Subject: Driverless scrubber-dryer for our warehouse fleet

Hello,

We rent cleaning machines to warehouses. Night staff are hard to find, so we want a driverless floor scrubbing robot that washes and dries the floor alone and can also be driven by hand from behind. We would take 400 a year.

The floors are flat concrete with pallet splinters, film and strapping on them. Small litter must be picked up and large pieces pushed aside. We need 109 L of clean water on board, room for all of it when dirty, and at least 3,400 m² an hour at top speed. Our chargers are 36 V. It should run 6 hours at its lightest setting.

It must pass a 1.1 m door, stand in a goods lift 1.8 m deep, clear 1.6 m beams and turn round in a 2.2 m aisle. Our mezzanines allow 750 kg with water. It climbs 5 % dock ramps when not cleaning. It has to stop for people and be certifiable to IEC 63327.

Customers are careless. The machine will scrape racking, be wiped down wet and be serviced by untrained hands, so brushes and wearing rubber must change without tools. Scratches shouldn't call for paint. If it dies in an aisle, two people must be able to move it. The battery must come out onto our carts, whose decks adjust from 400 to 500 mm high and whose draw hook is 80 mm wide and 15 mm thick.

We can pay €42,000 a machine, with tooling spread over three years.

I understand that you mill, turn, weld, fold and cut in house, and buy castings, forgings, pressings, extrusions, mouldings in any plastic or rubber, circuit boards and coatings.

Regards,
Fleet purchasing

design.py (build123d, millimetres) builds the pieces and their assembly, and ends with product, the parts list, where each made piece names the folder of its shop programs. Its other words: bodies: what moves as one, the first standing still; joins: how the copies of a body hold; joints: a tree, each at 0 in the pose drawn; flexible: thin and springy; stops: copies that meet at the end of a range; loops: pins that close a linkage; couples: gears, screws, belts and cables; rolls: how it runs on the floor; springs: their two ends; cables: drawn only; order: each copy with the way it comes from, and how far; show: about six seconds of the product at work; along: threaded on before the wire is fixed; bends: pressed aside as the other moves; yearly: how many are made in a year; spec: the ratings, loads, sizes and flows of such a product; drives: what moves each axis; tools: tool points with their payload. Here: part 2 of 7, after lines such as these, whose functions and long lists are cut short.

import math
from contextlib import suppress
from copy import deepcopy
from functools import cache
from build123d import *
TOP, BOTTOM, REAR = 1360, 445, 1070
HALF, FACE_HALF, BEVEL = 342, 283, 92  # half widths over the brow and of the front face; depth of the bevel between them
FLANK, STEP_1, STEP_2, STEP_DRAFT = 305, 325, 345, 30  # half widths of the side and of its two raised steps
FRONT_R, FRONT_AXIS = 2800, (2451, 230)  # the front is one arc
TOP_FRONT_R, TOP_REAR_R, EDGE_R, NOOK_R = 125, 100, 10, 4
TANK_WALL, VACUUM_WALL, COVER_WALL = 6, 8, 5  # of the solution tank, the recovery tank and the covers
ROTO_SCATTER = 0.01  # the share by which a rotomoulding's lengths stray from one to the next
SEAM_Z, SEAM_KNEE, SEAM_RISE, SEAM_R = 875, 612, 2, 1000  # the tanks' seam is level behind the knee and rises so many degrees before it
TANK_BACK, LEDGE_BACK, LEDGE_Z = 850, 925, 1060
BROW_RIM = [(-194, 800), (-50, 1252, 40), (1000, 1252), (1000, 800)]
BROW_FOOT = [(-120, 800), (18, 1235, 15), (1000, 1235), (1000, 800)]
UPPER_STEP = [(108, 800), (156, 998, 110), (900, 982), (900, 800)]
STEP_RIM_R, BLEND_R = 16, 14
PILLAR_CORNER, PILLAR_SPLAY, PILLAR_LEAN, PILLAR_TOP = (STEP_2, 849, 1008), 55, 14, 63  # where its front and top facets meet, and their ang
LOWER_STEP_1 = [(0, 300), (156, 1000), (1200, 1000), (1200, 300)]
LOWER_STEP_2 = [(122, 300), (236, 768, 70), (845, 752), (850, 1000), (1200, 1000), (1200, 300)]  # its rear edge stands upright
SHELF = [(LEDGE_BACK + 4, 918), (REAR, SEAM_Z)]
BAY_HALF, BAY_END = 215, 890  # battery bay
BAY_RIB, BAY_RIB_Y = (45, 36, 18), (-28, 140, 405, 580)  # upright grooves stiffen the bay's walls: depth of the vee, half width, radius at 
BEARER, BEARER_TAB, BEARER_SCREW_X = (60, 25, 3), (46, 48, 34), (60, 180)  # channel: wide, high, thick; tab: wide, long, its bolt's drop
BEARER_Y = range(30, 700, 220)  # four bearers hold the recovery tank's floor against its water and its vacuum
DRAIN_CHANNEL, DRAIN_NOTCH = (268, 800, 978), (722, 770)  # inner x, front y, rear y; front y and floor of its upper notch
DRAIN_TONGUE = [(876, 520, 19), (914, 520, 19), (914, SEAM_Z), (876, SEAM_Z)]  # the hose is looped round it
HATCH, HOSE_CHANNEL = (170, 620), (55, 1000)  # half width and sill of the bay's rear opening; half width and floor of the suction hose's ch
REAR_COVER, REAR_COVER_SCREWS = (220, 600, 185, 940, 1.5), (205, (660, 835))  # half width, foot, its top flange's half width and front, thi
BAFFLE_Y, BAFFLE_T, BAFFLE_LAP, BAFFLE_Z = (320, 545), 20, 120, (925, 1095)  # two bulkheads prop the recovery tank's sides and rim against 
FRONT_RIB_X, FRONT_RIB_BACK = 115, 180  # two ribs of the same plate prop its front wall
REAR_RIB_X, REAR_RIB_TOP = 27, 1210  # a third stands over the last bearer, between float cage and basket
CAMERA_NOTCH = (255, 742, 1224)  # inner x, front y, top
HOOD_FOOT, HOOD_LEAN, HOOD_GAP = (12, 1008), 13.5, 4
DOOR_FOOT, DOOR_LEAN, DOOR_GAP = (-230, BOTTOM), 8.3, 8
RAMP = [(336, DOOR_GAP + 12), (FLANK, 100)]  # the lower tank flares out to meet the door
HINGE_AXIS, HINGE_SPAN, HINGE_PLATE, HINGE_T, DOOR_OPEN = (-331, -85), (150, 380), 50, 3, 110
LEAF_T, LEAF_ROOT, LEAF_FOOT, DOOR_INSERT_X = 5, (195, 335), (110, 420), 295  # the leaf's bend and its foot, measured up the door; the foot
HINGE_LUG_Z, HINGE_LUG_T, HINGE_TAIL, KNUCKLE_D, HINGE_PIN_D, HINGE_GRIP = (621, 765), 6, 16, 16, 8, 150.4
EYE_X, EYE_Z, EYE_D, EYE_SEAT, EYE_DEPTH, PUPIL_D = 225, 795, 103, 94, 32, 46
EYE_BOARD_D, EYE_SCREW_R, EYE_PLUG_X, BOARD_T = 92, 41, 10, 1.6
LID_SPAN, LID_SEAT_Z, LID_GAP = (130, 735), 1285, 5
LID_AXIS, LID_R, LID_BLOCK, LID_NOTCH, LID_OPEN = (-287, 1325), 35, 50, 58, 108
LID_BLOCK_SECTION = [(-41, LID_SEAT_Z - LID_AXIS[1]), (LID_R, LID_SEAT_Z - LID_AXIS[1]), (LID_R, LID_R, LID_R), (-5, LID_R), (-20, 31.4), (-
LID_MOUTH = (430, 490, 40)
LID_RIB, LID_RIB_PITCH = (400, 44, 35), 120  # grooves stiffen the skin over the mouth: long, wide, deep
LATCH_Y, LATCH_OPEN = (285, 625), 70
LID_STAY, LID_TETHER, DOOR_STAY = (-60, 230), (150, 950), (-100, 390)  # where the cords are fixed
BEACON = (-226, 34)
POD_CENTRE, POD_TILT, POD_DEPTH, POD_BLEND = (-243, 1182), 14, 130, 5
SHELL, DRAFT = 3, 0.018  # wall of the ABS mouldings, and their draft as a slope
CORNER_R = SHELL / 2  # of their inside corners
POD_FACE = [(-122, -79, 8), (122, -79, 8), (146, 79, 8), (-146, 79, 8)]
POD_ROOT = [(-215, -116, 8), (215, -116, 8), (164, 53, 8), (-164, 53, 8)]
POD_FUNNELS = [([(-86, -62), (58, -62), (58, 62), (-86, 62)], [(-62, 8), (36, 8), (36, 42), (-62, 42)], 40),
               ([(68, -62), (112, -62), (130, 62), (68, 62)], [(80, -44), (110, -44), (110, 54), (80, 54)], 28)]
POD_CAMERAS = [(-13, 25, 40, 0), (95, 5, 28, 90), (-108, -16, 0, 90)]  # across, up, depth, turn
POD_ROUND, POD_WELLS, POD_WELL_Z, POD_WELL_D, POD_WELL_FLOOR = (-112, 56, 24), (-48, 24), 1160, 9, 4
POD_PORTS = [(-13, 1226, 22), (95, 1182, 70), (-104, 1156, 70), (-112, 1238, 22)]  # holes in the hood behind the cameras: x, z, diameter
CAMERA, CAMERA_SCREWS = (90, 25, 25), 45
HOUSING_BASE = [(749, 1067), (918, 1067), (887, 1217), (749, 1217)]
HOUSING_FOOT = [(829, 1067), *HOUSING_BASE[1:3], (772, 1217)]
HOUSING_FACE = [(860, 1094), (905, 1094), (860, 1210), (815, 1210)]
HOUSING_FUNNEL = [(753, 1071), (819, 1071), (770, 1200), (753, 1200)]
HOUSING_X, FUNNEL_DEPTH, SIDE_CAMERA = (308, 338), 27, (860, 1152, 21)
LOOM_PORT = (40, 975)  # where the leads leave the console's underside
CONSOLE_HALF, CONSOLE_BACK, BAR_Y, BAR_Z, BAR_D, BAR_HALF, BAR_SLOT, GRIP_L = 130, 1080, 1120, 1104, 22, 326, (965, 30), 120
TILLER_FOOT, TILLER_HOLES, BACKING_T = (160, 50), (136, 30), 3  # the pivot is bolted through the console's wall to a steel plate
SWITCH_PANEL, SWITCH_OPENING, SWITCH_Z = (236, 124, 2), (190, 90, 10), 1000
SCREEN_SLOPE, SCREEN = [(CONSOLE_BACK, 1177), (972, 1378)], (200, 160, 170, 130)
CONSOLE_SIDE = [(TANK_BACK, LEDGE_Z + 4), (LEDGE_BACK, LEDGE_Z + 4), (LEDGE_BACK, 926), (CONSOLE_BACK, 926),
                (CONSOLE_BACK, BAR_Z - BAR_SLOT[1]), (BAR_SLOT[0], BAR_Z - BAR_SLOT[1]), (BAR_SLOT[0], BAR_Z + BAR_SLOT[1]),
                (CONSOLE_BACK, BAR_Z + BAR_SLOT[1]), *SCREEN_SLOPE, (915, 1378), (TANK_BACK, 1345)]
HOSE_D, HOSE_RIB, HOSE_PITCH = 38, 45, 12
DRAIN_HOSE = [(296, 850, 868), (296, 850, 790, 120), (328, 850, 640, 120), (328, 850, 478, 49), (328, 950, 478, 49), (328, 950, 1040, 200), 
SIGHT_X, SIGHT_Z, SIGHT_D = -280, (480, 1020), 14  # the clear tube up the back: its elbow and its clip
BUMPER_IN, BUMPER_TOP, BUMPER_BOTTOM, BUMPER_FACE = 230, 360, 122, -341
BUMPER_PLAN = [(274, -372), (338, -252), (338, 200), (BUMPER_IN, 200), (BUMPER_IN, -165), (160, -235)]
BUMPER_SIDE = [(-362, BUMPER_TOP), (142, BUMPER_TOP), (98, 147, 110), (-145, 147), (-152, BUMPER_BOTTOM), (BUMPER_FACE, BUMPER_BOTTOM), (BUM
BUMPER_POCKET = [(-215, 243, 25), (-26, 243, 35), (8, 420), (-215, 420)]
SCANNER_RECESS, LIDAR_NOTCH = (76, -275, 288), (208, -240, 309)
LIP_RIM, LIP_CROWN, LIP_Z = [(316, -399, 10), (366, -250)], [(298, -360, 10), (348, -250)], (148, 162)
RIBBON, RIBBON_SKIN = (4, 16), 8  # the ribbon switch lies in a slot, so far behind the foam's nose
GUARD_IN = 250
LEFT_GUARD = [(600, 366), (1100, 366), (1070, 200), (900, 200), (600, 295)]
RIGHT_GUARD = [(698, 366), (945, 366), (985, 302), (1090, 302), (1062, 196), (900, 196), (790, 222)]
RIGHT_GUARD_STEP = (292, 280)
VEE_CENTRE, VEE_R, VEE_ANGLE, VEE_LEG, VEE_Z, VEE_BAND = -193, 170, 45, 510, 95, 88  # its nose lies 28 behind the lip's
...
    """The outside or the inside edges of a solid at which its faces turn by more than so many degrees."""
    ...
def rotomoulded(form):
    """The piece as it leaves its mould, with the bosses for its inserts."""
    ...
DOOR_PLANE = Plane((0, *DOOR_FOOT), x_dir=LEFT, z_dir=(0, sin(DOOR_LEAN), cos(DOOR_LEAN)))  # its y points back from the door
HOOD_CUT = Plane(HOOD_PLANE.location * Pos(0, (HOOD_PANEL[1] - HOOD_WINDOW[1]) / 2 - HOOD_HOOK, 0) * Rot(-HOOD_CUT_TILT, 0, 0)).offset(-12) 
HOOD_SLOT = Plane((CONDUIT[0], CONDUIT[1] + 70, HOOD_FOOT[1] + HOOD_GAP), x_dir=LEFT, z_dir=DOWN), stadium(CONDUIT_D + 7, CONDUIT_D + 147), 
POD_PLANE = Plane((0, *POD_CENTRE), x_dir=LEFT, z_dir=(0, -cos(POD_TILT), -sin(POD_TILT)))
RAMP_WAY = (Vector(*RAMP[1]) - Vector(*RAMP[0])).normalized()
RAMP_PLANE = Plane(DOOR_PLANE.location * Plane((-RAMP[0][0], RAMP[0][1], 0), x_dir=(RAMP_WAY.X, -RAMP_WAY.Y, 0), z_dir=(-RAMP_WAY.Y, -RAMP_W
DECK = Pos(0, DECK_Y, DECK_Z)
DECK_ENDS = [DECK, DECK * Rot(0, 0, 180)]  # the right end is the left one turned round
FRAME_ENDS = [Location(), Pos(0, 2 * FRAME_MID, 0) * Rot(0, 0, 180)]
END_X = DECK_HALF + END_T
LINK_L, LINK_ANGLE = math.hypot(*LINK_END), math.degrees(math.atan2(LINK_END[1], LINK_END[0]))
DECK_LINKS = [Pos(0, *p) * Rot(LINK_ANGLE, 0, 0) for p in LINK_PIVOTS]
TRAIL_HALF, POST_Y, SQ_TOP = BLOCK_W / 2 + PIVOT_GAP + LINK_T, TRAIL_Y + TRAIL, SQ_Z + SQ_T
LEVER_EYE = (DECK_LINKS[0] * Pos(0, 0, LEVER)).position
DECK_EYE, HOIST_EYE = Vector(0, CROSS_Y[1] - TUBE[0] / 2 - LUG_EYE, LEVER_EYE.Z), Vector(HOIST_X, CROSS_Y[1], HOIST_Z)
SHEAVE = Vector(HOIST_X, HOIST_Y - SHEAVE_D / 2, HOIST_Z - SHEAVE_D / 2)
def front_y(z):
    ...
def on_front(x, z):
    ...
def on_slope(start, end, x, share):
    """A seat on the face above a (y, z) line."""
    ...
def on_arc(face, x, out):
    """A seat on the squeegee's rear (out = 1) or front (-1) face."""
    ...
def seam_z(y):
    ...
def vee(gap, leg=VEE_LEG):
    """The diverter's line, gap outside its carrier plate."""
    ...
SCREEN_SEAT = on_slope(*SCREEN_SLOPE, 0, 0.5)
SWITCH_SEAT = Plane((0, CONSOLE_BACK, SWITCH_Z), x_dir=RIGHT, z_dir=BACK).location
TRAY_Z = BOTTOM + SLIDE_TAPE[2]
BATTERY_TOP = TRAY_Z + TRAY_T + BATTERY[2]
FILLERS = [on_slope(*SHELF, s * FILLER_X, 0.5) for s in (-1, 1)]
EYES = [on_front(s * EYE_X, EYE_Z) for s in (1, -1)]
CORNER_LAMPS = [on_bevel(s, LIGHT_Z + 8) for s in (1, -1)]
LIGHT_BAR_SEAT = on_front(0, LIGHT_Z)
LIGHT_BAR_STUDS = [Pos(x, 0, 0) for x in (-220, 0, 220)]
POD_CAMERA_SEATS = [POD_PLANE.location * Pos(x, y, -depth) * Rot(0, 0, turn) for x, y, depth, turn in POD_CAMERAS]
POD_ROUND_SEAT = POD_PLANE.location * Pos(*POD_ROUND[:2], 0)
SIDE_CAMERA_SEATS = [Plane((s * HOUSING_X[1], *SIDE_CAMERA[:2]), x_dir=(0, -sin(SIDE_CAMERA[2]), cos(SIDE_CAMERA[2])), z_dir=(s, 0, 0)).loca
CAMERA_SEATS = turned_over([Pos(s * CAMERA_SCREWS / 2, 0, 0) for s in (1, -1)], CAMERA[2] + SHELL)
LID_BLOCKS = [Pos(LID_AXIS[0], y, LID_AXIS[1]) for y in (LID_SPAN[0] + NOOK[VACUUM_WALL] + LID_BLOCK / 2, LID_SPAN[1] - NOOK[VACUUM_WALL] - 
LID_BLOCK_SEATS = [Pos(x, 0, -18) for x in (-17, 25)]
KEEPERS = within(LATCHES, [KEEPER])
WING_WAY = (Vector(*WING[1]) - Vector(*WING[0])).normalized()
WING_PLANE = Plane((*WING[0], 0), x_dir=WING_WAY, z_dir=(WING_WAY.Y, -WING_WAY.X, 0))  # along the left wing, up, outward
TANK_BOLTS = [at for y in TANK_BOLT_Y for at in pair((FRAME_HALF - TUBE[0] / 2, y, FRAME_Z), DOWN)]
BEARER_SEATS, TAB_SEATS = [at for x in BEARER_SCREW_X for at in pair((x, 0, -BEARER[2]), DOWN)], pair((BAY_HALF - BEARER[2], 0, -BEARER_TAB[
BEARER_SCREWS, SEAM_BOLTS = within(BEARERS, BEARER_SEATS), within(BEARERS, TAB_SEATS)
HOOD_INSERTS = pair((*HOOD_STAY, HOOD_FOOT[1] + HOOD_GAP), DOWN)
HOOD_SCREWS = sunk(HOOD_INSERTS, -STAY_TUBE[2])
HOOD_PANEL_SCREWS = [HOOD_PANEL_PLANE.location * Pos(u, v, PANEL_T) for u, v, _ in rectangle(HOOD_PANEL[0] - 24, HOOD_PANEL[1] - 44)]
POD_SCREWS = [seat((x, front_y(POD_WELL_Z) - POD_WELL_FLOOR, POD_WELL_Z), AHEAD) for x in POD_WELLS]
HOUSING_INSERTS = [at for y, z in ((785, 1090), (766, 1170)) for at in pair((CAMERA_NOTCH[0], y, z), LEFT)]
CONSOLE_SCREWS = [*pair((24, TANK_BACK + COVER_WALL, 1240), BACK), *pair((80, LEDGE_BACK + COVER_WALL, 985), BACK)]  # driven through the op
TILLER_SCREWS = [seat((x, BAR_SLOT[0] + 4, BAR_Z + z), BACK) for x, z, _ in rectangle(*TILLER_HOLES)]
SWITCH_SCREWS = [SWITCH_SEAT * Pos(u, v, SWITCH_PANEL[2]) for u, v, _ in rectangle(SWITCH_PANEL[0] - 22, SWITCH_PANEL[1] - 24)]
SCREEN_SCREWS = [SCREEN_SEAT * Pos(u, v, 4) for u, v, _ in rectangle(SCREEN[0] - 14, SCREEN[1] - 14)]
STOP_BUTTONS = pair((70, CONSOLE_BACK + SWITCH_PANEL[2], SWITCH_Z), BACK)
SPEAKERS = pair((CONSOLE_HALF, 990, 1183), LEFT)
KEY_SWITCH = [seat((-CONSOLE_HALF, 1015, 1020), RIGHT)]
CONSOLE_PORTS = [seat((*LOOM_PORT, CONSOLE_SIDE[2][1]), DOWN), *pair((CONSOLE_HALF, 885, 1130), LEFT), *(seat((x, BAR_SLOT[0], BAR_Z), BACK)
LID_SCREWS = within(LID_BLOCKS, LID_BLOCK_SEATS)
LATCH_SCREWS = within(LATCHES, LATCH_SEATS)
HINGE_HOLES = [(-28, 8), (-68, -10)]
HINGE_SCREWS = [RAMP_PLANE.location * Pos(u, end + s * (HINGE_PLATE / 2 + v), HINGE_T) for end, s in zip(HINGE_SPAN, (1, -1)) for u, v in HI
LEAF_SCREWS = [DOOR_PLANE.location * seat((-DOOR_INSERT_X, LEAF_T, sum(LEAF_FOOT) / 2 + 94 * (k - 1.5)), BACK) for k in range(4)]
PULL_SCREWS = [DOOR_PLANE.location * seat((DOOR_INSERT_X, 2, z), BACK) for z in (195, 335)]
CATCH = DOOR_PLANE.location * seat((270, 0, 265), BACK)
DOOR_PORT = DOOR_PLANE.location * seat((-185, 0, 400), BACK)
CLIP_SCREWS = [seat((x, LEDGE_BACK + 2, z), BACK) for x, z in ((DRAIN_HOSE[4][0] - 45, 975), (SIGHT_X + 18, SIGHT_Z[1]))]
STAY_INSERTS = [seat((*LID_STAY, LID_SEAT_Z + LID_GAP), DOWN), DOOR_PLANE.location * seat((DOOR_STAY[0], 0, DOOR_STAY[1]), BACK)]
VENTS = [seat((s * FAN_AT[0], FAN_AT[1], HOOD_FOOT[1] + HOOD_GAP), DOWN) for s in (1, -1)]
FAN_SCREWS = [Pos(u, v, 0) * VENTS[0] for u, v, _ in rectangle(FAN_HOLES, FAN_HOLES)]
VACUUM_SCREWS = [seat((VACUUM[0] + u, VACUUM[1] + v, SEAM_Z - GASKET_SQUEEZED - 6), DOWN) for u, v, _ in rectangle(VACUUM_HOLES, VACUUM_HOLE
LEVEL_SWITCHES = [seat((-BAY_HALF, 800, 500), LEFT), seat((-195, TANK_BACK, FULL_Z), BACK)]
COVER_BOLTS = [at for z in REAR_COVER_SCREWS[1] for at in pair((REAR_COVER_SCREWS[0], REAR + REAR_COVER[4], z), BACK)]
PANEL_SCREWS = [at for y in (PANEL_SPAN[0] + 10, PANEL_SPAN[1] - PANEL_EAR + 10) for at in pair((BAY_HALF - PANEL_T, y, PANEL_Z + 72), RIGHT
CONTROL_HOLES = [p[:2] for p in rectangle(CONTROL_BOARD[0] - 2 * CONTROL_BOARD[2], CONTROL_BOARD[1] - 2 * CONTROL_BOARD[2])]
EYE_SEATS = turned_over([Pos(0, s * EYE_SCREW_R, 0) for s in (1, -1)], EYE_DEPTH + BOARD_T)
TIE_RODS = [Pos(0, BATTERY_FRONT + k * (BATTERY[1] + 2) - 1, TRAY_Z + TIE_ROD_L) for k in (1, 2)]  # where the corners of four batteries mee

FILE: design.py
HOLD_DOWN_SEATS = sunk(TIE_RODS, TRAY_Z + TIE_ROD_L - BATTERY_TOP - HOLD_DOWN[1])
SADDLE_SCREWS = pair((21, SADDLE_Y + 20, FRAME_TOP - 3), DOWN)
BUMPER_BOLTS = [at for y, z in ((-130, 290), (-130, 200), (50, 290)) for at in pair((BUMPER_IN - 5, y, z), RIGHT)]
VEE_BOLTS = [at for y in (-105, -75) for at in pair((262, y, VEE_Z), DOWN)]
VEE_SCREWS = [at for run in (10, 170, 340, 490) for at in pair((*vee(8, run)[2], 70), (cos(VEE_ANGLE), -sin(VEE_ANGLE), 0))]
RAIL_SCREWS = [at for x, y in ((90, -312), (280, -285)) for at in pair((x, y, BUMPER_BOTTOM - 3), DOWN)]
GUARD_BOLTS = [at for y, z in ((800, 325), (915, 325), (880, 245)) for at in pair((GUARD_IN - LEG_T, y, z), RIGHT)]
LIDAR_BRACKET_SCREWS = [seat((224, FRAME_FRONT - 7, z), AHEAD) for z in (388, 409)]
LIDAR_SCREWS = [seat((LIDAR[0] + x, LIDAR[1], LIDAR_Z - 4), DOWN) for x in (-20, 20)]
SCANNER_TOP = SCANNER_RECESS[2] + SCANNER_BRACKET[0] + SCANNER_BRACKET[1]
SCANNER_BRACKET_SCREWS = [Pos(*p, SCANNER_RECESS[2] + SCANNER_BRACKET[0]) for p in SCANNER_FEET]
SCANNER_SCREWS = [Pos(x, SCANNER_Y, SCANNER_TOP + SCANNER_BRACKET[0]) for x in (-14, 14)]
FASCIA_SCREWS = pair((63, FRAME_FRONT - 2, 405), AHEAD)
STRAINER_SCREWS = [seat((x, CROSS_Y[0] + TUBE[0] / 2 + 4, 400), BACK) for x in (-195, -165)]
PUMP_SCREWS = [seat((-FRAME_IN + 4, y, FRAME_Z + TUBE[1] / 2), LEFT) for y in (385, 515)]
KINGPIN_BOLTS = [seat((*p, FORK_Z), DOWN) for p in ring(KINGPIN_BOLT_R, 4, 45)]
STEER_BOLTS = [Pos(*p, NOSE_Z + 10) for p in ring(STEER_BOLT_R, 4, 45)]
GEARMOTOR_SCREWS = [seat((PINION_X + u, v, NOSE_Z - NOSE_T), DOWN) for u, v, _ in rectangle(60, 60)]
STOP_SCREWS = pair((STOP_R * sin(STOP_ANGLE), STOP_R * cos(STOP_ANGLE), NOSE_Z - NOSE_T), DOWN)
PINION_GUARD_SCREWS = [seat((180, s * (PINION_GUARD[2] + 13), NOSE_Z - NOSE_T - 2), DOWN) for s in (1, -1)]
WHEEL_BOLTS = [at for u, v, _ in rectangle(2 * DRIVE_BOLTS[0], 2 * DRIVE_BOLTS[1]) for at in pair((FORK_HALF + 8, u, WHEEL_D / 2 + v), LEFT)]
REAR_HUBS = pair((REAR_X, REAR_Y, REAR_D / 2), LEFT)
MOTOR_SCREWS = [seat((END_X, u, MOTOR_Z + v), LEFT) for u, v, _ in rectangle(64, 64)]
FLANGE_HOLES = ring(29, 3, 90)
DRIVE_AXIS, MOTOR_AXIS, IDLER_AXIS = (side(0).location * Pos(*p, 0) for p in ((-ROLLER_Y, 0), (0, MOTOR_Z), (ROLLER_Y, 0)))  # their z is the deck's x
FLANGE_SCREWS = [DRIVE_AXIS * Pos(*p, END_X + 5) for p in FLANGE_HOLES]
COVER_SCREWS = [seat((END_X + COVER_DEPTH, *p), LEFT) for p in COVER_BOSSES]
IDLER_DOOR_SCREWS = [seat((END_X + 4, *p), LEFT) for p in DOOR_HOLES]
ARM_HINGE_SCREWS = [at for y, z in ARM_HOLES for at in pair((END_X + ARM_HINGE[2], -y, z), LEFT)]
ARM_LOCKS = pair((ARM_X + ARM_T, *ARM_HOLES[-1]), LEFT)
APRON_SCREWS = [at for z in (-22, 20, 62) for at in pair((310, -DECK_LONG - 2, z), AHEAD)]
SPRAY_SCREWS, VALVE_SEAT = pair((275, SPRAY[0], DECK_TOP), UP), Pos(-240, SPRAY[0], DECK_TOP)
SHROUD_SCREWS = [Pos(350, s * (SHROUD[0][0] - 12), DECK_TOP + DECK_T) for s in (1, -1)]
GUIDE_SCREWS = [at for s in (-1, 1) for at in pair((ARM_X + ARM_T, GUIDE[1] + GUIDE_SCREW[0], ARM_Z + s * GUIDE_SCREW[1]), LEFT)]
CRANK_X = ARM_X + ARM_T + PIVOT_GAP
SLIDER_SCREWS = pair((CRANK_X + LINK_T, GUIDE[1], SLIDER_Z), LEFT)  # the skirt rocks on this one screw, so that it cannot cock the slider
SKIRT_SCREWS = [at for y in SKIRT_SCREW_Y for z in (-14, 16) for at in pair((SKIRT_X + SKIRT_LAYERS[0], y, z), LEFT)]
DECK_PIVOTS = [at for link in DECK_LINKS for u in (0, LINK_L) for at in within([link], pair((LINK_HALF + PIVOT_GAP, u, 0), RIGHT))]
TRAIL_PIVOTS = [at for z in TRAIL_Z for y in (TRAIL_Y, POST_Y) for at in pair((BLOCK_W / 2, y, z), LEFT)]
CRANK_PIVOTS = within([DECK], pair((ARM_X + ARM_T, *CRANK_PIVOT), LEFT))
TRAIL_LUG = Pos(0, SWING_Y, TRAIL_Z[1] - 11)
POST_BOLTS = pair((14, POST_Y, SQ_TOP), DOWN)
KNOBS = pair((*KNOB, SQ_TOP + LINK_T), UP)
CASTER_SEATS = pair((CARRIER_HALF, CASTER[0], SQ_RAISED + BLADE_BEND + CASTER[1] / 2), LEFT)
JACK_SCREWS = [at for y in JACK_Y for at in pair((JACK_X, y, SQ_TOP + 16), UP)]
TIP_SEATS = pair((*TIP, SQ_TOP + 3), UP)
WING_BOLTS = pair((TIP[0] - 45, TIP[1] + 20, SQ_TOP + 3), UP)
WING_SCREWS = [at for p in WING_HOLES for at in pair(tuple(WING_PLANE.from_local_coords((*p, 6 + BAND_T))), tuple(WING_PLANE.z_dir))]
REAR_BLADE_SCREWS = sunk([on_arc(SQ_REAR, x, 1) for x in BLADE_SCREWS], -BLADE_T - BAND_T)
FRONT_BLADE_SCREWS = sunk([on_arc(SQ_FRONT, 0.85 * x, -1) for x in BLADE_SCREWS], -BLADE_T - BAND_T)
SQ_END_SCREWS = pair((SQ_HALF + BLADE_T + BAND_T, sum(SQ_END) / 2 - 1.5, SQ_Z + SQ_T / 2), LEFT)  # their heads turn clear of the rear blade
TANK_INSERTS, SEAM_INSERTS, PANEL_INSERTS = sunk(TANK_BOLTS, BOTTOM - FRAME_Z), sunk(SEAM_BOLTS, BEARER[2]), sunk(PANEL_SCREWS, PANEL_T) + sunk(COVER_BOLTS, REAR_COVER[4])
BEARER_INSERTS, CONSOLE_INSERTS, LEAF_INSERTS = sunk(BEARER_SCREWS, BEARER[2]), sunk(CONSOLE_SCREWS, COVER_WALL), sunk(LEAF_SCREWS, LEAF_T)
HOOD_PANEL_INSERTS, VACUUM_INSERTS, LID_INSERTS = sunk(HOOD_PANEL_SCREWS, PANEL_T + HOOD_PANEL_GAP), sunk(VACUUM_SCREWS, 6 + GASKET_SQUEEZED), [Pos(at.position.X, at.position.Y, LID_SEAT_Z) for at in LID_SCREWS]
BUMPER_INSERTS, GUARD_INSERTS, SCANNER_INSERTS = sunk(BUMPER_BOLTS, 5), sunk(GUARD_BOLTS, LEG_T), sunk(SCANNER_BRACKET_SCREWS, SCANNER_BRACKET[0])
HINGE_INSERTS, CLIP_INSERTS, LATCH_INSERTS, SCREEN_INSERTS = sunk(HINGE_SCREWS, HINGE_T), sunk(CLIP_SCREWS, 2), sunk(LATCH_SCREWS, 3), sunk(SCREEN_SCREWS, 4) + sunk(SWITCH_SCREWS, SWITCH_PANEL[2])
DOOR_INSERTS, RAIL_INSERTS, POD_INSERTS = sunk(PULL_SCREWS, 2) + STAY_INSERTS[1:], sunk(RAIL_SCREWS, 3), sunk(POD_SCREWS, POD_WELL_FLOOR + 1)
SIGHT_SEAT = seat((SIGHT_X, REAR, SIGHT_Z[0]), BACK)
OUTLET_SEAT, CONDUIT_SEAT, BEACON_SEAT = seat((*OUTLET, BOTTOM), DOWN), Pos(*CONDUIT, HOOD_FOOT[1] + UPSTAND), Pos(*BEACON, TOP)
MOUTH_SEAT = Pos(0, sum(LID_SPAN) / 2, LID_SEAT_Z)
STRIKER, DRAIN_VALVE_SEAT, ELBOW_SEAT = turned_over([CATCH], -DOOR_GAP)[0], Pos(*DRAIN_VALVE, RIGHT_GUARD_STEP[1]), Pos(*DRAIN_ELBOW[:2], BUMPER_SIDE[3][1])
KNUCKLE_Z = (HINGE_LUG_Z[0] + HINGE_LUG_T + 1, HINGE_LUG_Z[1] - 2)
HINGE_PIN = Pos(*HINGE_AXIS, HINGE_LUG_Z[1] + HINGE_LUG_T)
RAILS = [Pos(s * (FRAME_HALF - TUBE[0] / 2), FRAME_MID, FRAME_Z + TUBE[1] / 2) * Rot(0, 90 - 90 * s, 0) for s in (1, -1)]
END_TUBES = within(FRAME_ENDS, [Pos(0, FRAME_FRONT + TUBE[0] / 2, FRAME_Z + TUBE[1] / 2)])
CROSS_TUBES = [Pos(0, y, FRAME_Z + TUBE[1] / 2) for y in CROSS_Y]
PINION = Pos(PINION_X, 0, GEAR_Z - 1)
PINION_WASHER = PINION * seat((0, 0, 0), DOWN)
GROOVES = [BELT_X + BELT_W / 2 + (k - (RIBS - 1) / 2) * RIB_PITCH for k in range(RIBS)]
ENCODER_SET_SCREW = seat((10, 0, 25), LEFT)
DRIVE_PIN, IDLER_SCREW = seat((0, -22.5, HUB_X), BACK), IDLER_AXIS * Pos(0, 0, END_X + 4)
DRIVE_ENDS, MOTOR_ENDS, IDLER_ENDS = within(DECK_ENDS, [DRIVE_AXIS]), within(DECK_ENDS, [MOTOR_AXIS]), within(DECK_ENDS[::-1], [IDLER_AXIS])  # front roller first
SPRAY_AXIS = DECK * Pos(0, *SPRAY[:2])
ARM_SIDES = [DECK * Pos(0, 0, ARM_Z) * Rot(0, turn, 0) for turn in (0, 180)]  # the right hinge, block and slider are the left ones turned over
GUIDES, SLIDERS = ([DECK * Pos(s * GUIDE[0], GUIDE[1], z) * Rot(0, 90 - 90 * s, 0) for s in (1, -1)] for z in (ARM_Z, SLIDER_Z))
GUIDE_PINS, GUIDE_GRIP = within([DECK], pair((*GUIDE, SLIDER_Z - SLIDER / 2), DOWN)), ARM_Z + ARM_HINGE[1] / 2 - SLIDER_Z + SLIDER / 2 + 0.4
GUIDE_SET_SCREW = seat((0, GUIDE_BLOCK[1] + 0.02, 0), AHEAD)
TAIL = Pos(SKIRT_X, SKIRT_KNEE) * Rot(0, 0, SKIRT_TURN) * Pos(0, SKIRT_TAIL)  # the rear edge of the left skirt's carrier
ACTUATORS = [Plane(DECK_EYE, x_dir=LEFT, z_dir=AHEAD).location, Plane(HOIST_EYE, x_dir=RIGHT, z_dir=BACK).location]
ACTUATOR_RODS = [at * Pos(0, 0, reach) for at, reach in zip(ACTUATORS, (DECK_EYE.Y - LEVER_EYE.Y, HOIST_L))]
ACTUATOR_PINS = [Pos(at.position) * seat((13, 0, 0), LEFT) for at in ACTUATORS + ACTUATOR_RODS]
SWING_SEAT, SHEAVE_SEAT = TRAIL_LUG * seat((0, 0, -1), DOWN), seat(SHEAVE - Vector(10, 0, 0), LEFT)
CABLE_KEEPERS = [seat(SHEAVE + Vector(-10 - LUG_T, (SHEAVE_D / 2 + 6) * cos(angle), (SHEAVE_D / 2 + 6) * sin(angle)), LEFT) for angle in (20, 80)]
ROLLER_SEATS = sunk(CASTER_SEATS, -WASHER_T[8]) + sunk(TIP_SEATS, -TIP_PILLAR)
WINGS = [Plane((s * WING[0][0], WING[0][1], 0), x_dir=(s * WING_WAY.X, WING_WAY.Y, 0), z_dir=(WING_WAY.Y, -s * WING_WAY.X, 0)).offset(3 * s).location for s in (1, -1)]
BATTERIES = [Pos(s * (BATTERY[0] / 2 + 1), BATTERY_FRONT + BATTERY[1] / 2 + k * (BATTERY[1] + 2), TRAY_Z + TRAY_T) for s in (1, -1) for k in range(3)]
POSTS = within(BATTERIES, [Pos(0, s * BATTERY_POST, BATTERY[2]) for s in (-1, 1)])
ENTRY_HOLES = ring(17, 10, 11)  # one for each lead that leaves the console
VACUUM_SEAT, DRAIN_END = Pos(*VACUUM, SEAM_Z - GASKET_SQUEEZED), seat(DRAIN_HOSE[-1], Vector(DRAIN_HOSE[-1]) - Vector(DRAIN_HOSE[-2][:3]))


# ---------------------------------------------------------------- tanks and covers
@cache
def hull():
    """The bevelled body from which hood, door and recovery tank are cut."""
    low = BOTTOM - 150
    with BuildSketch() as profile:
        with BuildLine():
            RadiusArc((front_y(low), low), (front_y(TOP), TOP), FRONT_R)
            Polyline((front_y(TOP), TOP), (TANK_BACK, TOP), (TANK_BACK, low), (front_y(low), low))
        make_face()
        front, rear = profile.vertices().group_by(Axis.Y)[-1].sort_by(Axis.X)
        fillet(front, TOP_FRONT_R)
        fillet(profile.vertices().sort_by_distance(rear)[0], TOP_REAR_R)
    with BuildPart() as body:
        extrude(Plane.YZ * profile.sketch, HALF, both=True)
        for end in (0, -1):
            face = body.faces().sort_by(Axis.X)[end]
            chamfer(face.edges(), BEVEL, HALF - FACE_HALF, reference=face)
    return body.part


def brow_recesses():
    return both_sides(taper(side(FLANK), BROW_FOOT, HALF + 1 - FLANK, BROW_RIM))


def steps(points, x0, x1):
    return both_sides(taper(side(x0), points, x1 - x0, inset(points, (x1 - x0) * tan(STEP_DRAFT))))


def hood_y(z):
    return HOOD_FOOT[0] + (z - HOOD_FOOT[1]) * tan(HOOD_LEAN)


def door_y(z, gap=0):
    return DOOR_FOOT[0] + ((z - DOOR_FOOT[1]) * sin(DOOR_LEAN) + gap) / cos(DOOR_LEAN)


@cache
def solution_tank_form():
    front_top = seam_z(door_y(900, DOOR_GAP))
    with BuildPart() as form:
        brick(-FLANK, FLANK, -300, 1200, 300, 1000)
        pad(DOOR_PLANE.offset(-50), mirrored([tuple(Vector(RAMP[0]) - RAMP_WAY * 40)[:2], RAMP[1]]), 600)
        add(steps(LOWER_STEP_1, FLANK, STEP_1))
        add(steps(LOWER_STEP_2, STEP_1, STEP_2))
        pad(side(-400), [(door_y(BOTTOM, DOOR_GAP), BOTTOM), (REAR, BOTTOM), *SHELF[::-1], (SHELF[0][0], SEAM_Z), (SEAM_KNEE, SEAM_Z, SEAM_R), (door_y(front_top, DOOR_GAP), front_top)], 800, KEEP)
        split(bisect_by=Plane((-STEP_2, 985, SEAM_Z), z_dir=(10, -4, -0.6)), keep=Keep.TOP)
        brick(-BAY_HALF, BAY_HALF, -400, BAY_END, 400, 1000, CUT)
        deep, half, root = BAY_RIB
        for y in BAY_RIB_Y:
            pad(plan(400), mirrored([(BAY_HALF, y - half), (BAY_HALF + deep, y, root), (BAY_HALF, y + half)]), 600, CUT)
        pad(side(DRAIN_CHANNEL[0]), [(DRAIN_CHANNEL[1], 400), (DRAIN_CHANNEL[2], 400), (DRAIN_CHANNEL[2], 1000), (DRAIN_NOTCH[0], 1000), DRAIN_NOTCH, (DRAIN_CHANNEL[1], DRAIN_NOTCH[1])], 100, CUT)
        pad(side(DRAIN_CHANNEL[0]), DRAIN_TONGUE, STEP_1 - DRAIN_CHANNEL[0])
        brick(-HATCH[0], HATCH[0], BAY_END - 10, 1200, HATCH[1], 1000, CUT)
        brick(-HOSE_CHANNEL[0], HOSE_CHANNEL[0], HOSE_CHANNEL[1], 1200, 400, 1000, CUT)
    return form.part

@cache
def recovery_tank_form():
    with BuildPart() as step:
        extrude(side(FLANK) * outline(UPPER_STEP), STEP_1 - FLANK, dir=LEFT, taper=STEP_DRAFT)
        fillet(step.faces().sort_by(Axis.X)[-1].edges().filter_by(lambda edge: edge.center().Z > SEAM_Z and edge.center().Y < CAMERA_NOTCH[1]), STEP_RIM_R)
    with BuildPart() as pillar:
        brick(FLANK, STEP_2, 700, LEDGE_BACK, 800, LEDGE_Z)
        split(bisect_by=Plane(PILLAR_CORNER, z_dir=(-tan(PILLAR_SPLAY), 1, tan(PILLAR_LEAN))), keep=Keep.TOP)
        split(bisect_by=Plane(PILLAR_CORNER, z_dir=(-tan(PILLAR_TOP), 0, -1)), keep=Keep.TOP)
    with BuildPart() as form:
        add(hull())
        add(brow_recesses(), mode=CUT)
        brick(-FLANK, FLANK, 700, LEDGE_BACK, 800, LEDGE_Z)
        add(both_sides(step.solid()) + both_sides(pillar.solid()))
        for s in (1, -1):
            brick(s * CAMERA_NOTCH[0], s * 400, CAMERA_NOTCH[1], 1000, LEDGE_Z, CAMERA_NOTCH[2], CUT)
        pad(side(-400), [(-400, seam_z(-400)), (SEAM_KNEE, SEAM_Z, SEAM_R), (1000, SEAM_Z), (1000, 1400), (LID_SPAN[1], 1400), (LID_SPAN[1], LID_SEAT_Z), (LID_SPAN[0], LID_SEAT_Z),
                         (LID_SPAN[0], 1400), (hood_y(1400), 1400), HOOD_FOOT, (-400, HOOD_FOOT[1])], 800, KEEP)
        square = creases(form.solid(), False, 75)
        fillet([edge for edge in creases(form.solid(), False, 5) if edge not in square], BLEND_R)
    return form.part


@cache
def hood_form():
    foot = HOOD_FOOT[1] + HOOD_GAP
    with BuildPart() as form:
        add(hull())
        add(brow_recesses(), mode=CUT)
        pad(side(-400), [(-400, foot), (hood_y(foot), foot), (hood_y(1400), 1400), (-400, 1400)], 800, KEEP)
    return form.part


@cache
def door_form():
    top = seam_z(-165) - HOOD_GAP
    with BuildPart() as form:
        add(hull())
        pad(side(-400), [(-400, BOTTOM), DOOR_FOOT, (door_y(top), top), (-400, seam_z(-400) - HOOD_GAP)], 800, KEEP)
    return form.part


@cache
def lid_form():
    (x, z), low = LID_AXIS, LID_SEAT_Z + LID_GAP
    edge = FACE_HALF + (TOP - low) * (HALF - FACE_HALF) / BEVEL
    with BuildPart() as form:
        pad(Plane.XZ.offset(NOOK_R - LID_SPAN[1]), [(edge, low), (FACE_HALF, TOP), (x - LID_R, TOP, LID_R - 1), (x - LID_R, low, LID_R - 1)], LID_SPAN[1] - LID_SPAN[0] - 2 * NOOK_R)
        for block in LID_BLOCKS:
            brick(-400, x + LID_R + 1, block.position.Y - LID_NOTCH / 2, block.position.Y + LID_NOTCH / 2, 1200, 1400, CUT)
        for k in (-1, 0, 1):
            extrude(Plane((0, sum(LID_SPAN) / 2 + k * LID_RIB_PITCH, low)) * outline(stadium(*LID_RIB[:2])), LID_RIB[2], dir=UP, taper=3, mode=CUT)
    return form.part


@cache
def bumper_form():
    with BuildPart() as form:
        pad(plan(0), mirrored(BUMPER_PLAN), 400)
        pad(side(-400), BUMPER_SIDE, 800, KEEP)
        brick(-SCANNER_RECESS[0], SCANNER_RECESS[0], -400, SCANNER_RECESS[1], SCANNER_RECESS[2], 400, CUT)
        brick(LIDAR_NOTCH[0], 400, -400, LIDAR_NOTCH[1], LIDAR_NOTCH[2], 400, CUT)
        add(both_sides(taper(side(BUMPER_PLAN[1][0] - 12), BUMPER_POCKET, 14, inset(BUMPER_POCKET, -11))), mode=CUT)
    return form.part


@cache
def left_guard_form():
    with BuildPart() as form:
        pad(side(GUARD_IN), LEFT_GUARD, HALF - GUARD_IN)
        split(bisect_by=Plane((HALF, 702, LEFT_GUARD[0][1]), z_dir=(-0.8, 1, 0.7)), keep=Keep.TOP)
        split(bisect_by=Plane((HALF, 995, 0), z_dir=(-1, -0.16, 0)), keep=Keep.TOP)
    return form.part


@cache
def right_guard_form():
    with BuildPart() as form:
        pad(side(-HALF), RIGHT_GUARD, HALF - GUARD_IN)
        brick(-400, -RIGHT_GUARD_STEP[0], 600, 1200, RIGHT_GUARD_STEP[1], 400, CUT)
    return form.part


@cache
def console_form():
    with BuildPart() as form:
        pad(side(-CONSOLE_HALF), CONSOLE_SIDE, 2 * CONSOLE_HALF)
    return form.part


ROTOMOULDS = {  # wall, and radius of the edges
    solution_tank_form: (TANK_WALL, EDGE_R), recovery_tank_form: (VACUUM_WALL, EDGE_R + 1), door_form: (COVER_WALL, 7.5),
    **{form: (COVER_WALL, EDGE_R - 1) for form in (hood_form, lid_form, bumper_form, left_guard_form, right_guard_form, console_form)},
}
POCKETS = {  # by the size of the insert
    solution_tank_form: {M8: TANK_INSERTS + SEAM_INSERTS, WIDE_M6: PANEL_INSERTS, WIDE_M5: [*HINGE_INSERTS, STRIKER]},
    recovery_tank_form: {WIDE_M6: HOOD_PANEL_INSERTS + LID_INSERTS + VACUUM_INSERTS + BEARER_INSERTS + CONSOLE_INSERTS, WIDE_M5: CLIP_INSERTS + HOUSING_INSERTS, M5: KEEPERS},
    door_form: {M6: LEAF_INSERTS, M5: DOOR_INSERTS},
    hood_form: {M6: HOOD_INSERTS},
    lid_form: {M5: LATCH_INSERTS + STAY_INSERTS[:1]},
    bumper_form: {M8: BUMPER_INSERTS, M5: RAIL_INSERTS},
    left_guard_form: {M8: GUARD_INSERTS[::2]},
    right_guard_form: {M8: GUARD_INSERTS[1::2]},
    console_form: {},
}


def make_solution_tank():
    with BuildPart() as tank:
        add(rotomoulded(solution_tank_form))
        drill(FILLERS, PIPE_D, THROUGH)
        drill([OUTLET_SEAT, SIGHT_SEAT], 20, THROUGH)
        drill(LEVEL_SWITCHES[:1], LEVEL_HOLE, THROUGH)
    return tank.part


def make_recovery_tank():
    """No screw passes its wall: all go from outside into its moulded bosses, or through welded tubes."""
    with BuildPart() as tank:
        add(rotomoulded(recovery_tank_form))
        with Locations([(HALF - VACUUM_WALL - 0.5, y, BROW_RIM[1][1] + 3.5) for y in LATCH_Y]):
            Sphere(5)  # the melt bridges the narrow gap between a keeper's boss and the brow
        pad(Plane(MOUTH_SEAT), rectangle(*LID_MOUTH), -THROUGH_TANK, CUT)
        drill([seat((*VACUUM, SEAM_Z), DOWN)], PIPE_D, THROUGH_TANK)
        drill([seat((*p, SEAM_Z), DOWN) for p in (INLET, DRAIN_HOSE[0][:2])], HOSE_D, THROUGH_TANK)
        drill([CONDUIT_SEAT], CONDUIT_D, CONDUIT_L)
        drill(HOOD_SCREWS, STAY_TUBE[0], STAY_TUBE[2])
        drill(LEVEL_SWITCHES[1:], LEVEL_HOLE, THROUGH_TANK)
    return tank.part


def make_baffle():
    """Half a bulkhead. Two go in by the mouth, are pushed apart against the sides, and are welded to the tank and to each other."""
    x, rim, (low, sill) = FLANK - VACUUM_WALL, LID_SEAT_Z - VACUUM_WALL, BAFFLE_Z
    with BuildPart() as baffle:
        pad(Plane.XZ, [(-BAFFLE_LAP / 2, low, 10), (x - 40, low, 30), (x, UPPER_STEP[1][1]), (x, rim), (LID_MOUTH[0] / 2 + 5, rim), (160, sill, 20), (-BAFFLE_LAP / 2, sill, 10)], BAFFLE_T)
        drill([seat((LID_TETHER[0], 0, LID_TETHER[1]), BACK)], 10, BAFFLE_T + 1)  # for the lid's cord
    return baffle.part


def make_front_rib():
    """Welded to the recovery tank's front wall, floor and rim."""
    rim, shelf = LID_SEAT_Z - VACUUM_WALL, HOOD_FOOT[1] + VACUUM_WALL
    wall = [(hood_y(z) + VACUUM_WALL / cos(HOOD_LEAN), z) for z in (rim, shelf)]
    floor = [(y, seam_z(y) + VACUUM_WALL / cos(SEAM_RISE)) for y in (HOOD_FOOT[0], FRONT_RIB_BACK)]
    with BuildPart() as rib:
        pad(side(-BAFFLE_T / 2), [*wall, *floor, (FRONT_RIB_BACK, rim)], BAFFLE_T)
    return rib.part


def make_rear_rib():
    """Welded to the recovery tank's floor, rear wall and rim. Water passes ahead of it and behind it."""
    floor, rim, wall = SEAM_Z + VACUUM_WALL, LID_SEAT_Z - VACUUM_WALL, TANK_BACK - VACUUM_WALL
    front = MOUTH_SEAT.position.Y + LID_MOUTH[1] / 2 + 5
    with BuildPart() as rib:
        pad(side(-BAFFLE_T / 2), [(front, floor), (wall, floor), (wall, REAR_RIB_TOP), (LID_SPAN[1], rim), (front, rim)], BAFFLE_T)
    return rib.part


def make_rear_cover():
    """Shuts the hatch behind the vacuum motor and the inlet pipe; its slot passes the console's loom."""
    half, foot, flange, front, t = REAR_COVER
    (y0, z0), (y1, z1) = SHELF
    with BuildPart() as cover:
        pad(side(-half), folded([(front, z0 + (z1 - z0) * (front - y0) / (y1 - y0)), (REAR, SEAM_Z), (REAR, foot)], t, 2), 2 * half)
        pad(Plane.XZ.offset(-front + 10), mirrored([(half, foot, 10), (half, SEAM_Z - 20, 10), (flange, SEAM_Z - 10), (flange, 1000)]), -200, KEEP)
        pad(Plane(on_slope(*SHELF, LOOM_PORT[0], 0)).offset(-1), stadium(60, 160), t + 2, CUT)
        drill(COVER_BOLTS, WIDE_HOLE_D, t + 1)
    return cover.part


def make_bearer():
    """Screwed under the recovery tank's floor; its tabs are bolted to the walls of the bay, by slots that take up the stray of both tanks."""
    (w, high, t), (tab, long, drop) = BEARER, BEARER_TAB
    stray = ROTO_SCATTER * (BEARER_Y[-1] - BEARER_Y[0])
    with BuildPart() as bearer:
        pad(side(10 - BAY_HALF), folded(mirrored([(w / 2, -high), (w / 2, 0)]), t, t), 2 * BAY_HALF - 20)
        pad(Plane.XZ.offset(-tab / 2), folded(mirrored([(BAY_HALF, -long), (BAY_HALF, 0)]), t, t), tab)
        stray_slots(BEARER_SEATS, CLEAR[6], t)
        slot(side(-BAY_HALF), (-stray, -drop), (stray, -drop), CLEAR[8], 2 * BAY_HALF)
    return bearer.part


def make_hood():
    with BuildPart() as hood:
        add(rotomoulded(hood_form))
        pad(HOOD_CUT, rectangle(*HOOD_WINDOW), HOOD_CUT_DEPTH, CUT)
        for x, z, d in POD_PORTS:
            drill([on_front(x, z)], d, THROUGH)
        drill(POD_SCREWS, 5, 2 * THROUGH)
        pad(*HOOD_SLOT[:2], -HOOD_SLOT[2], CUT)
        drill(VENTS, PIPE_D, THROUGH)
        drill(FAN_SCREWS, CLEAR[4], THROUGH)
        drill([BEACON_SEAT], PANEL_HOLE, THROUGH)
    return hood.part


def make_door():
    with BuildPart() as door:
        add(rotomoulded(door_form))
        drill(EYES, EYE_SEAT, THROUGH)
        drill(within([LIGHT_BAR_SEAT], LIGHT_BAR_STUDS) + CORNER_LAMPS, 10, THROUGH)
        drill([CATCH], 12, THROUGH)
        drill([DOOR_PORT], 20, THROUGH)
    return door.part


def make_lid():
    with BuildPart() as lid:
        add(rotomoulded(lid_form))
        drill([seat(block.position + Vector(0, s * LID_NOTCH / 2, 0), (0, -s, 0)) for block, s in zip(LID_BLOCKS, (1, -1))], PIN_D + 0.3, THROUGH)
    return lid.part


def make_bumper():
    with BuildPart() as bumper:
        add(rotomoulded(bumper_form))
        drill(SCANNER_INSERTS, 6, THROUGH)
        drill([Pos(0, SCANNER_Y, SCANNER_RECESS[2]), seat((0, BUMPER_PLAN[-1][1], BUMPER_PORT_Z), BACK)], 12, THROUGH)
        drill(turned_over([ELBOW_SEAT], 0), 10, THROUGH)
    return bumper.part


def make_left_guard():
    with BuildPart() as guard:
        add(rotomoulded(left_guard_form))
    return guard.part


def make_right_guard():
    with BuildPart() as guard:
        add(rotomoulded(right_guard_form))
        drill([DRAIN_VALVE_SEAT], 10, THROUGH)
    return guard.part


def make_console():
    with BuildPart() as console:
        add(rotomoulded(console_form))
        pad(Plane(SCREEN_SEAT), rectangle(SCREEN[2] + 2, SCREEN[3] + 2, 6), -THROUGH, CUT)
        pad(Plane(SWITCH_SEAT), rectangle(*SWITCH_OPENING), -THROUGH, CUT)
        drill(CONSOLE_SCREWS, ROOMY[6], THROUGH)
        drill(sunk(TILLER_SCREWS, 4), CLEAR[6], THROUGH)
        drill(SCREEN_INSERTS, 6, THROUGH)
        drill(KEY_SWITCH, PANEL_HOLE, THROUGH)
        drill(SPEAKERS + CONSOLE_PORTS[:1], PIPE_D, THROUGH)
        drill(CONSOLE_PORTS[1:], 12, THROUGH)
    return console.part


def make_switch_panel():
    """The stop buttons are fixed and wired on it at the bench."""
    local, t = [SWITCH_SEAT.inverse()], SWITCH_PANEL[2]
    with BuildPart() as panel:
        pad(plan(0), rectangle(*SWITCH_PANEL[:2], 8), t)
        drill(within(local, STOP_BUTTONS), PANEL_HOLE, t + 1)
        drill(within(local, SWITCH_SCREWS), CLEAR[5], t + 1)
    return panel.part


def make_tiller_backing():
    """Lies inside the console, and spreads the handlebar's pull over the middle of its slot's back."""
    with BuildPart() as plate:
        pad(Plane.XZ.offset(COVER_WALL - BAR_SLOT[0]), [(x, BAR_Z + z, r) for x, z, r in rectangle(*TILLER_FOOT, 4)], BACKING_T)
        drill(TILLER_SCREWS, CLINCH[6][0], 20)
        drill(CONSOLE_PORTS[3:4], 16, 20)
    return plate.part


def camera_pocket(at, out=0, reach=CAMERA[2], rake=(0, 0)):
    """The drafted room for a 3D camera, larger by out; its mouth is drawn on by rake along and across it."""
    w, h, draft = CAMERA[0] + 0.6 + 2 * out, CAMERA[1] + 0.6 + 2 * out, reach * DRAFT
    mouth = [(u + rake[0] * (u > 0), v + rake[1] * (v > 0), r) for u, v, r in rectangle(w + 2 * draft, h + 2 * draft, h / 2 - 0.2)]
    return taper(Plane(at).offset(-CAMERA[2] - out), rectangle(w, h, h / 2 - 0.2), reach + out, mouth)


def rooted(pocket, at):
    """The back of a camera's pocket with the wall that it is sunk in, rounded where they meet."""
    both = pocket.fuse(Solid.extrude(Plane(at) * outline(rectangle(2 * CAMERA[0], 2 * CAMERA[1])), Plane(at).z_dir * -SHELL)).solid()
    return both.fillet(CORNER_R, creases(both, False, 45))


def camera_holes(seats):
    """For each camera's two screws and its plug."""
    drill(within(seats, CAMERA_SEATS), CLEAR[3], SHELL + 0.5)
    drill(sunk(seats, CAMERA[2]), 12, SHELL + 0.5)


def pod_depth(edge):
    return -POD_PLANE.to_local_coords(edge @ 0.5).Z


def pod_hollows(out):
    """The funnels and camera pockets with rounded corners, or their backs, larger by out. They leave the mould straight ahead."""
    funnels = [taper(POD_PLANE, inset(mouth, -1.6 * out), -depth - out, inset(floor, -out)) for mouth, floor, depth in POD_FUNNELS]
    pockets = []
    for at, (_, _, depth, turn) in zip(POD_CAMERA_SEATS, POD_CAMERAS):
        rise = (depth + CAMERA[2] + out) * tan(POD_TILT)
        pockets.append(camera_pocket(at, out, depth + CAMERA[2], (rise, 0) if turn else (0, rise)))
    if out:
        return funnels + pockets
    return [room.fillet(CORNER_R, [edge for edge in creases(room, True, 20) if pod_depth(edge) > 1]) for room in funnels + pockets]


def pod_wells(out):
    """The wells for the pod's screws, larger by out."""
    r = POD_WELL_D / 2 + out
    return [at * Solid.make_cone(r, r + 40 * DRAFT, 40, plan(-4 * out)) for at in POD_SCREWS]


def pod_body():
    body = taper(POD_PLANE, POD_FACE, -POD_DEPTH, POD_ROOT)
    return body.fillet(POD_BLEND, body.faces().sort_by(POD_PLANE.location.z_axis)[-1].edges())


@cache
def pod_moulding():
    body, backs = pod_body(), pod_hollows(SHELL)
    funnels, (*sunk_pockets, face_pocket) = backs[:len(POD_FUNNELS)], backs[len(POD_FUNNELS):]
    with BuildPart() as room:
        add(taper(POD_PLANE.offset(-SHELL), inset(POD_FACE, SHELL - 1), SHELL - POD_DEPTH, inset(POD_ROOT, SHELL + 1)))
        add(funnels, mode=CUT)
        fillet(room.faces().sort_by(POD_PLANE.location.z_axis)[-1].edges(), CORNER_R)
    with BuildPart() as pod:
        add(body)
        add(room.part, mode=CUT)
        add(pod_wells(2))
        add(hull(), mode=CUT)
        add([*sunk_pockets, rooted(face_pocket, POD_CAMERA_SEATS[-1])])
        add(body, mode=KEEP)
        fillet([edge for edge in creases(pod.solid(), False, 45) if pod_depth(edge) > 2 * SHELL], CORNER_R)
        add(pod_hollows(0) + pod_wells(0), mode=CUT)
        drill(POD_SCREWS, CLEAR[4], THROUGH)
    return pod.part


def make_camera_pod():
    with BuildPart() as pod:
        add(pod_moulding())
        camera_holes(POD_CAMERA_SEATS)
        drill([POD_ROUND_SEAT], POD_ROUND[2], SHELL + 0.5)
    return pod.part


def housing_body(wall=0):
    """The left camera housing's outside, or with a wall, the room inside it."""
    x, (knee, face), pocket = CAMERA_NOTCH[0], HOUSING_X, camera_pocket(SIDE_CAMERA_SEATS[0], wall)
    with BuildPart() as body:
        add(taper(side(x), inset(HOUSING_BASE, wall), knee - x - wall, inset(HOUSING_BASE, wall + 1)))
        add(taper(side(knee - wall), inset(HOUSING_FOOT, wall + 1), face - knee, inset(HOUSING_FACE, wall)))
        add(taper(side(knee), inset(HOUSING_FUNNEL, -wall * 1.5 if wall else 0), -FUNNEL_DEPTH - wall, inset(HOUSING_FUNNEL, 1.5 - wall * 1.5)), mode=CUT)
        if wall:
            for at in HOUSING_INSERTS[::2]:
                spin([(0, 0), (5.5, 0), (5.8, 24), (0, 24)], at, CUT)
            fillet([edge for edge in creases(body.solid(), True, 20) if edge.center().X > x + 1], CORNER_R)
            add(rooted(pocket, SIDE_CAMERA_SEATS[0]), mode=CUT)
        else:
            add(pocket, mode=CUT)
            fillet(creases(body.solid(), False, 45), CORNER_R)
    return body.part


@cache
def make_left_camera_housing():
    with BuildPart() as housing:
        add(housing_body())
        add(housing_body(SHELL), mode=CUT)
        camera_holes(SIDE_CAMERA_SEATS[:1])
        for at in HOUSING_INSERTS[::2]:
            spin([(0, 0), (3.1, 0), (2.75, 27), (0, 27)], at, CUT)
    return housing.part


def make_right_camera_housing():
    return mirror(make_left_camera_housing(), Plane.YZ)


def make_lid_block():
    """Hinge block; the lid leans back past upright as far as its top corner."""
    with BuildPart() as block:
        pad(Plane.XZ.offset(-LID_BLOCK / 2), LID_BLOCK_SECTION, LID_BLOCK)
        peg([Rot(90, 0, 0)], PIN_D, -LID_BLOCK, LID_BLOCK, CUT)
        drill(LID_BLOCK_SEATS, CLEAR[6], LID_R)
        peg(LID_BLOCK_SEATS, 11, 0, 2 * LID_R, CUT)
    return block.part


def make_eye_ring():
    """Opal light guide of an eye lamp; its bead snaps in behind the door's wall."""
    r, pupil, bead = EYE_SEAT / 2 - 0.1, PUPIL_D / 2, -COVER_WALL - 1
    with BuildPart() as eye:
        spin([(EYE_D / 2, 0), (EYE_D / 2, 1.5), (48, 1.5), (36, -8), (36, -11), (pupil + 0.1, -19), (pupil + 0.1, -22), (19, -22), (19, -25), (35, -25), (35, -EYE_DEPTH),
              (r - 1, -EYE_DEPTH), (r, 1 - EYE_DEPTH), (r, bead - 5), (r + BARB, bead - 1), (r + BARB, bead), (r, bead), (r, 0)])
        blind(sunk(EYE_SEATS, BOARD_T), 3, 8)
    return eye.part


def make_pupil():
    with BuildPart() as pupil:
        peg(HERE, PUPIL_D, 0, 3)
    return pupil.part


def make_eye_board():
    with BuildPart() as board:
        peg(HERE, EYE_BOARD_D, 0, BOARD_T)
        drill(sunk(EYE_SEATS, EYE_DEPTH + BOARD_T), 3.2, 3, 3)
    return board.part


def make_control_board():
    with BuildPart() as board:
        pad(plan(0), rectangle(*CONTROL_BOARD[:2]), BOARD_T)
        drill([Pos(*p, BOARD_T) for p in CONTROL_HOLES], 3.2, 3)
    return board.part


def make_hinge_plate():
    with BuildPart() as plate:
        pad(plan(0), [(u - 47, v, r) for u, v, r in rectangle(70, HINGE_PLATE, 4)], HINGE_T)
        drill([Pos(*p, HINGE_T) for p in HINGE_HOLES], ROOMY[5], 4)
    return plate.part


def hinge_lug(z):
    """Carries the pin upright on a leaning plate; the leaf's tail comes to rest on its rear edge."""
    face, (x, y), r = RAMP_PLANE.offset(HINGE_T), HINGE_AXIS, KNUCKLE_D / 2 - 1
    feet = []
    for u in (-80, -44):
        start = face.from_local_coords((u, 0, 0))
        feet.append(tuple(start + face.y_dir * (z + HINGE_LUG_T - start.Z) / face.y_dir.Z)[:2])
    stop = (Pos(x, y) * Rot(0, 0, -DOOR_OPEN) * Pos(-KNUCKLE_D / 2, HINGE_TAIL - 2)).position
    with BuildPart() as lug:
        pad(plan(z), [*feet, (x - r, y - 10, 10), (x - r, y + r + 2.5, r), (stop.X, stop.Y)], HINGE_LUG_T)
        drill([Pos(x, y, z + HINGE_LUG_T)], HINGE_PIN_D + 0.1, HINGE_LUG_T + 1)
    return lug.part


def make_lower_hinge_lug():
    return hinge_lug(HINGE_LUG_Z[0])


def make_upper_hinge_lug():
    return hinge_lug(HINGE_LUG_Z[1])


def make_hinge_leaf():
    """Its long foot spreads the door's weight, and a hand's, over four inserts."""
    (low, high), (foot_low, foot_high), tail = LEAF_ROOT, LEAF_FOOT, HINGE_AXIS[1] + HINGE_TAIL
    outer, inner = HINGE_AXIS[0] - KNUCKLE_D / 2 - LEAF_T, 20 - DOOR_INSERT_X
    root = [tuple(DOOR_PLANE.from_local_coords((0, v, w)))[1:] for v, w in ((14, high), (-5, high), (-5, low), (14, low))]
    with BuildPart() as leaf:
        pad(DOOR_PLANE.offset(HINGE_SPAN[0]), folded([(outer, 200), (outer, 0), (inner, 0)], LEAF_T, LEAF_T), HINGE_SPAN[1] - HINGE_SPAN[0])
        pad(side(-400), [*root, (tail - 60, HINGE_LUG_Z[0]), (tail, HINGE_LUG_Z[0], 1), (tail, HINGE_PIN.position.Z, 1)], 200, KEEP)
        pad(Plane(DOOR_PLANE.location * Plane.XZ.location), [(inner - 45, foot_low, 6), (inner, foot_low, 6), (inner, foot_high, 6), (inner - 45, foot_high, 6)], -LEAF_T)
        stray_slots(LEAF_SCREWS, CLEAR[6], LEAF_T)
    return leaf.part

def make_hinge_knuckle():
    return pipe(KNUCKLE_D, 3, KNUCKLE_Z[1] - KNUCKLE_Z[0])


def make_door_pull():
    with BuildPart() as pull:
        pad(DOOR_PLANE.offset(160), folded([(DOOR_INSERT_X - 10, 0), (HALF, 0), (HALF, 42)], 2, 2), 210)
        pad(Plane(DOOR_PLANE.location * side(250).location), [(-5, 160), (14, 160), (42, 180, 8), (42, 350, 8), (14, 370), (-5, 370)], 100, KEEP)
        drill(PULL_SCREWS, ROOMY[5], 3)
    return pull.part


def ribbon_line(gap):
    """The ribbon switch's front face, moved out by gap; it follows the lip round both corners."""
    corner, end = (Vector(*p[:2]) for p in inset(mirrored(LIP_RIM), RIBBON_SKIN - gap)[:2])
    return mirrored([tuple(corner + (end - corner).normalized() * (120 + gap))[:2], tuple(corner)[:2]])[::-1]
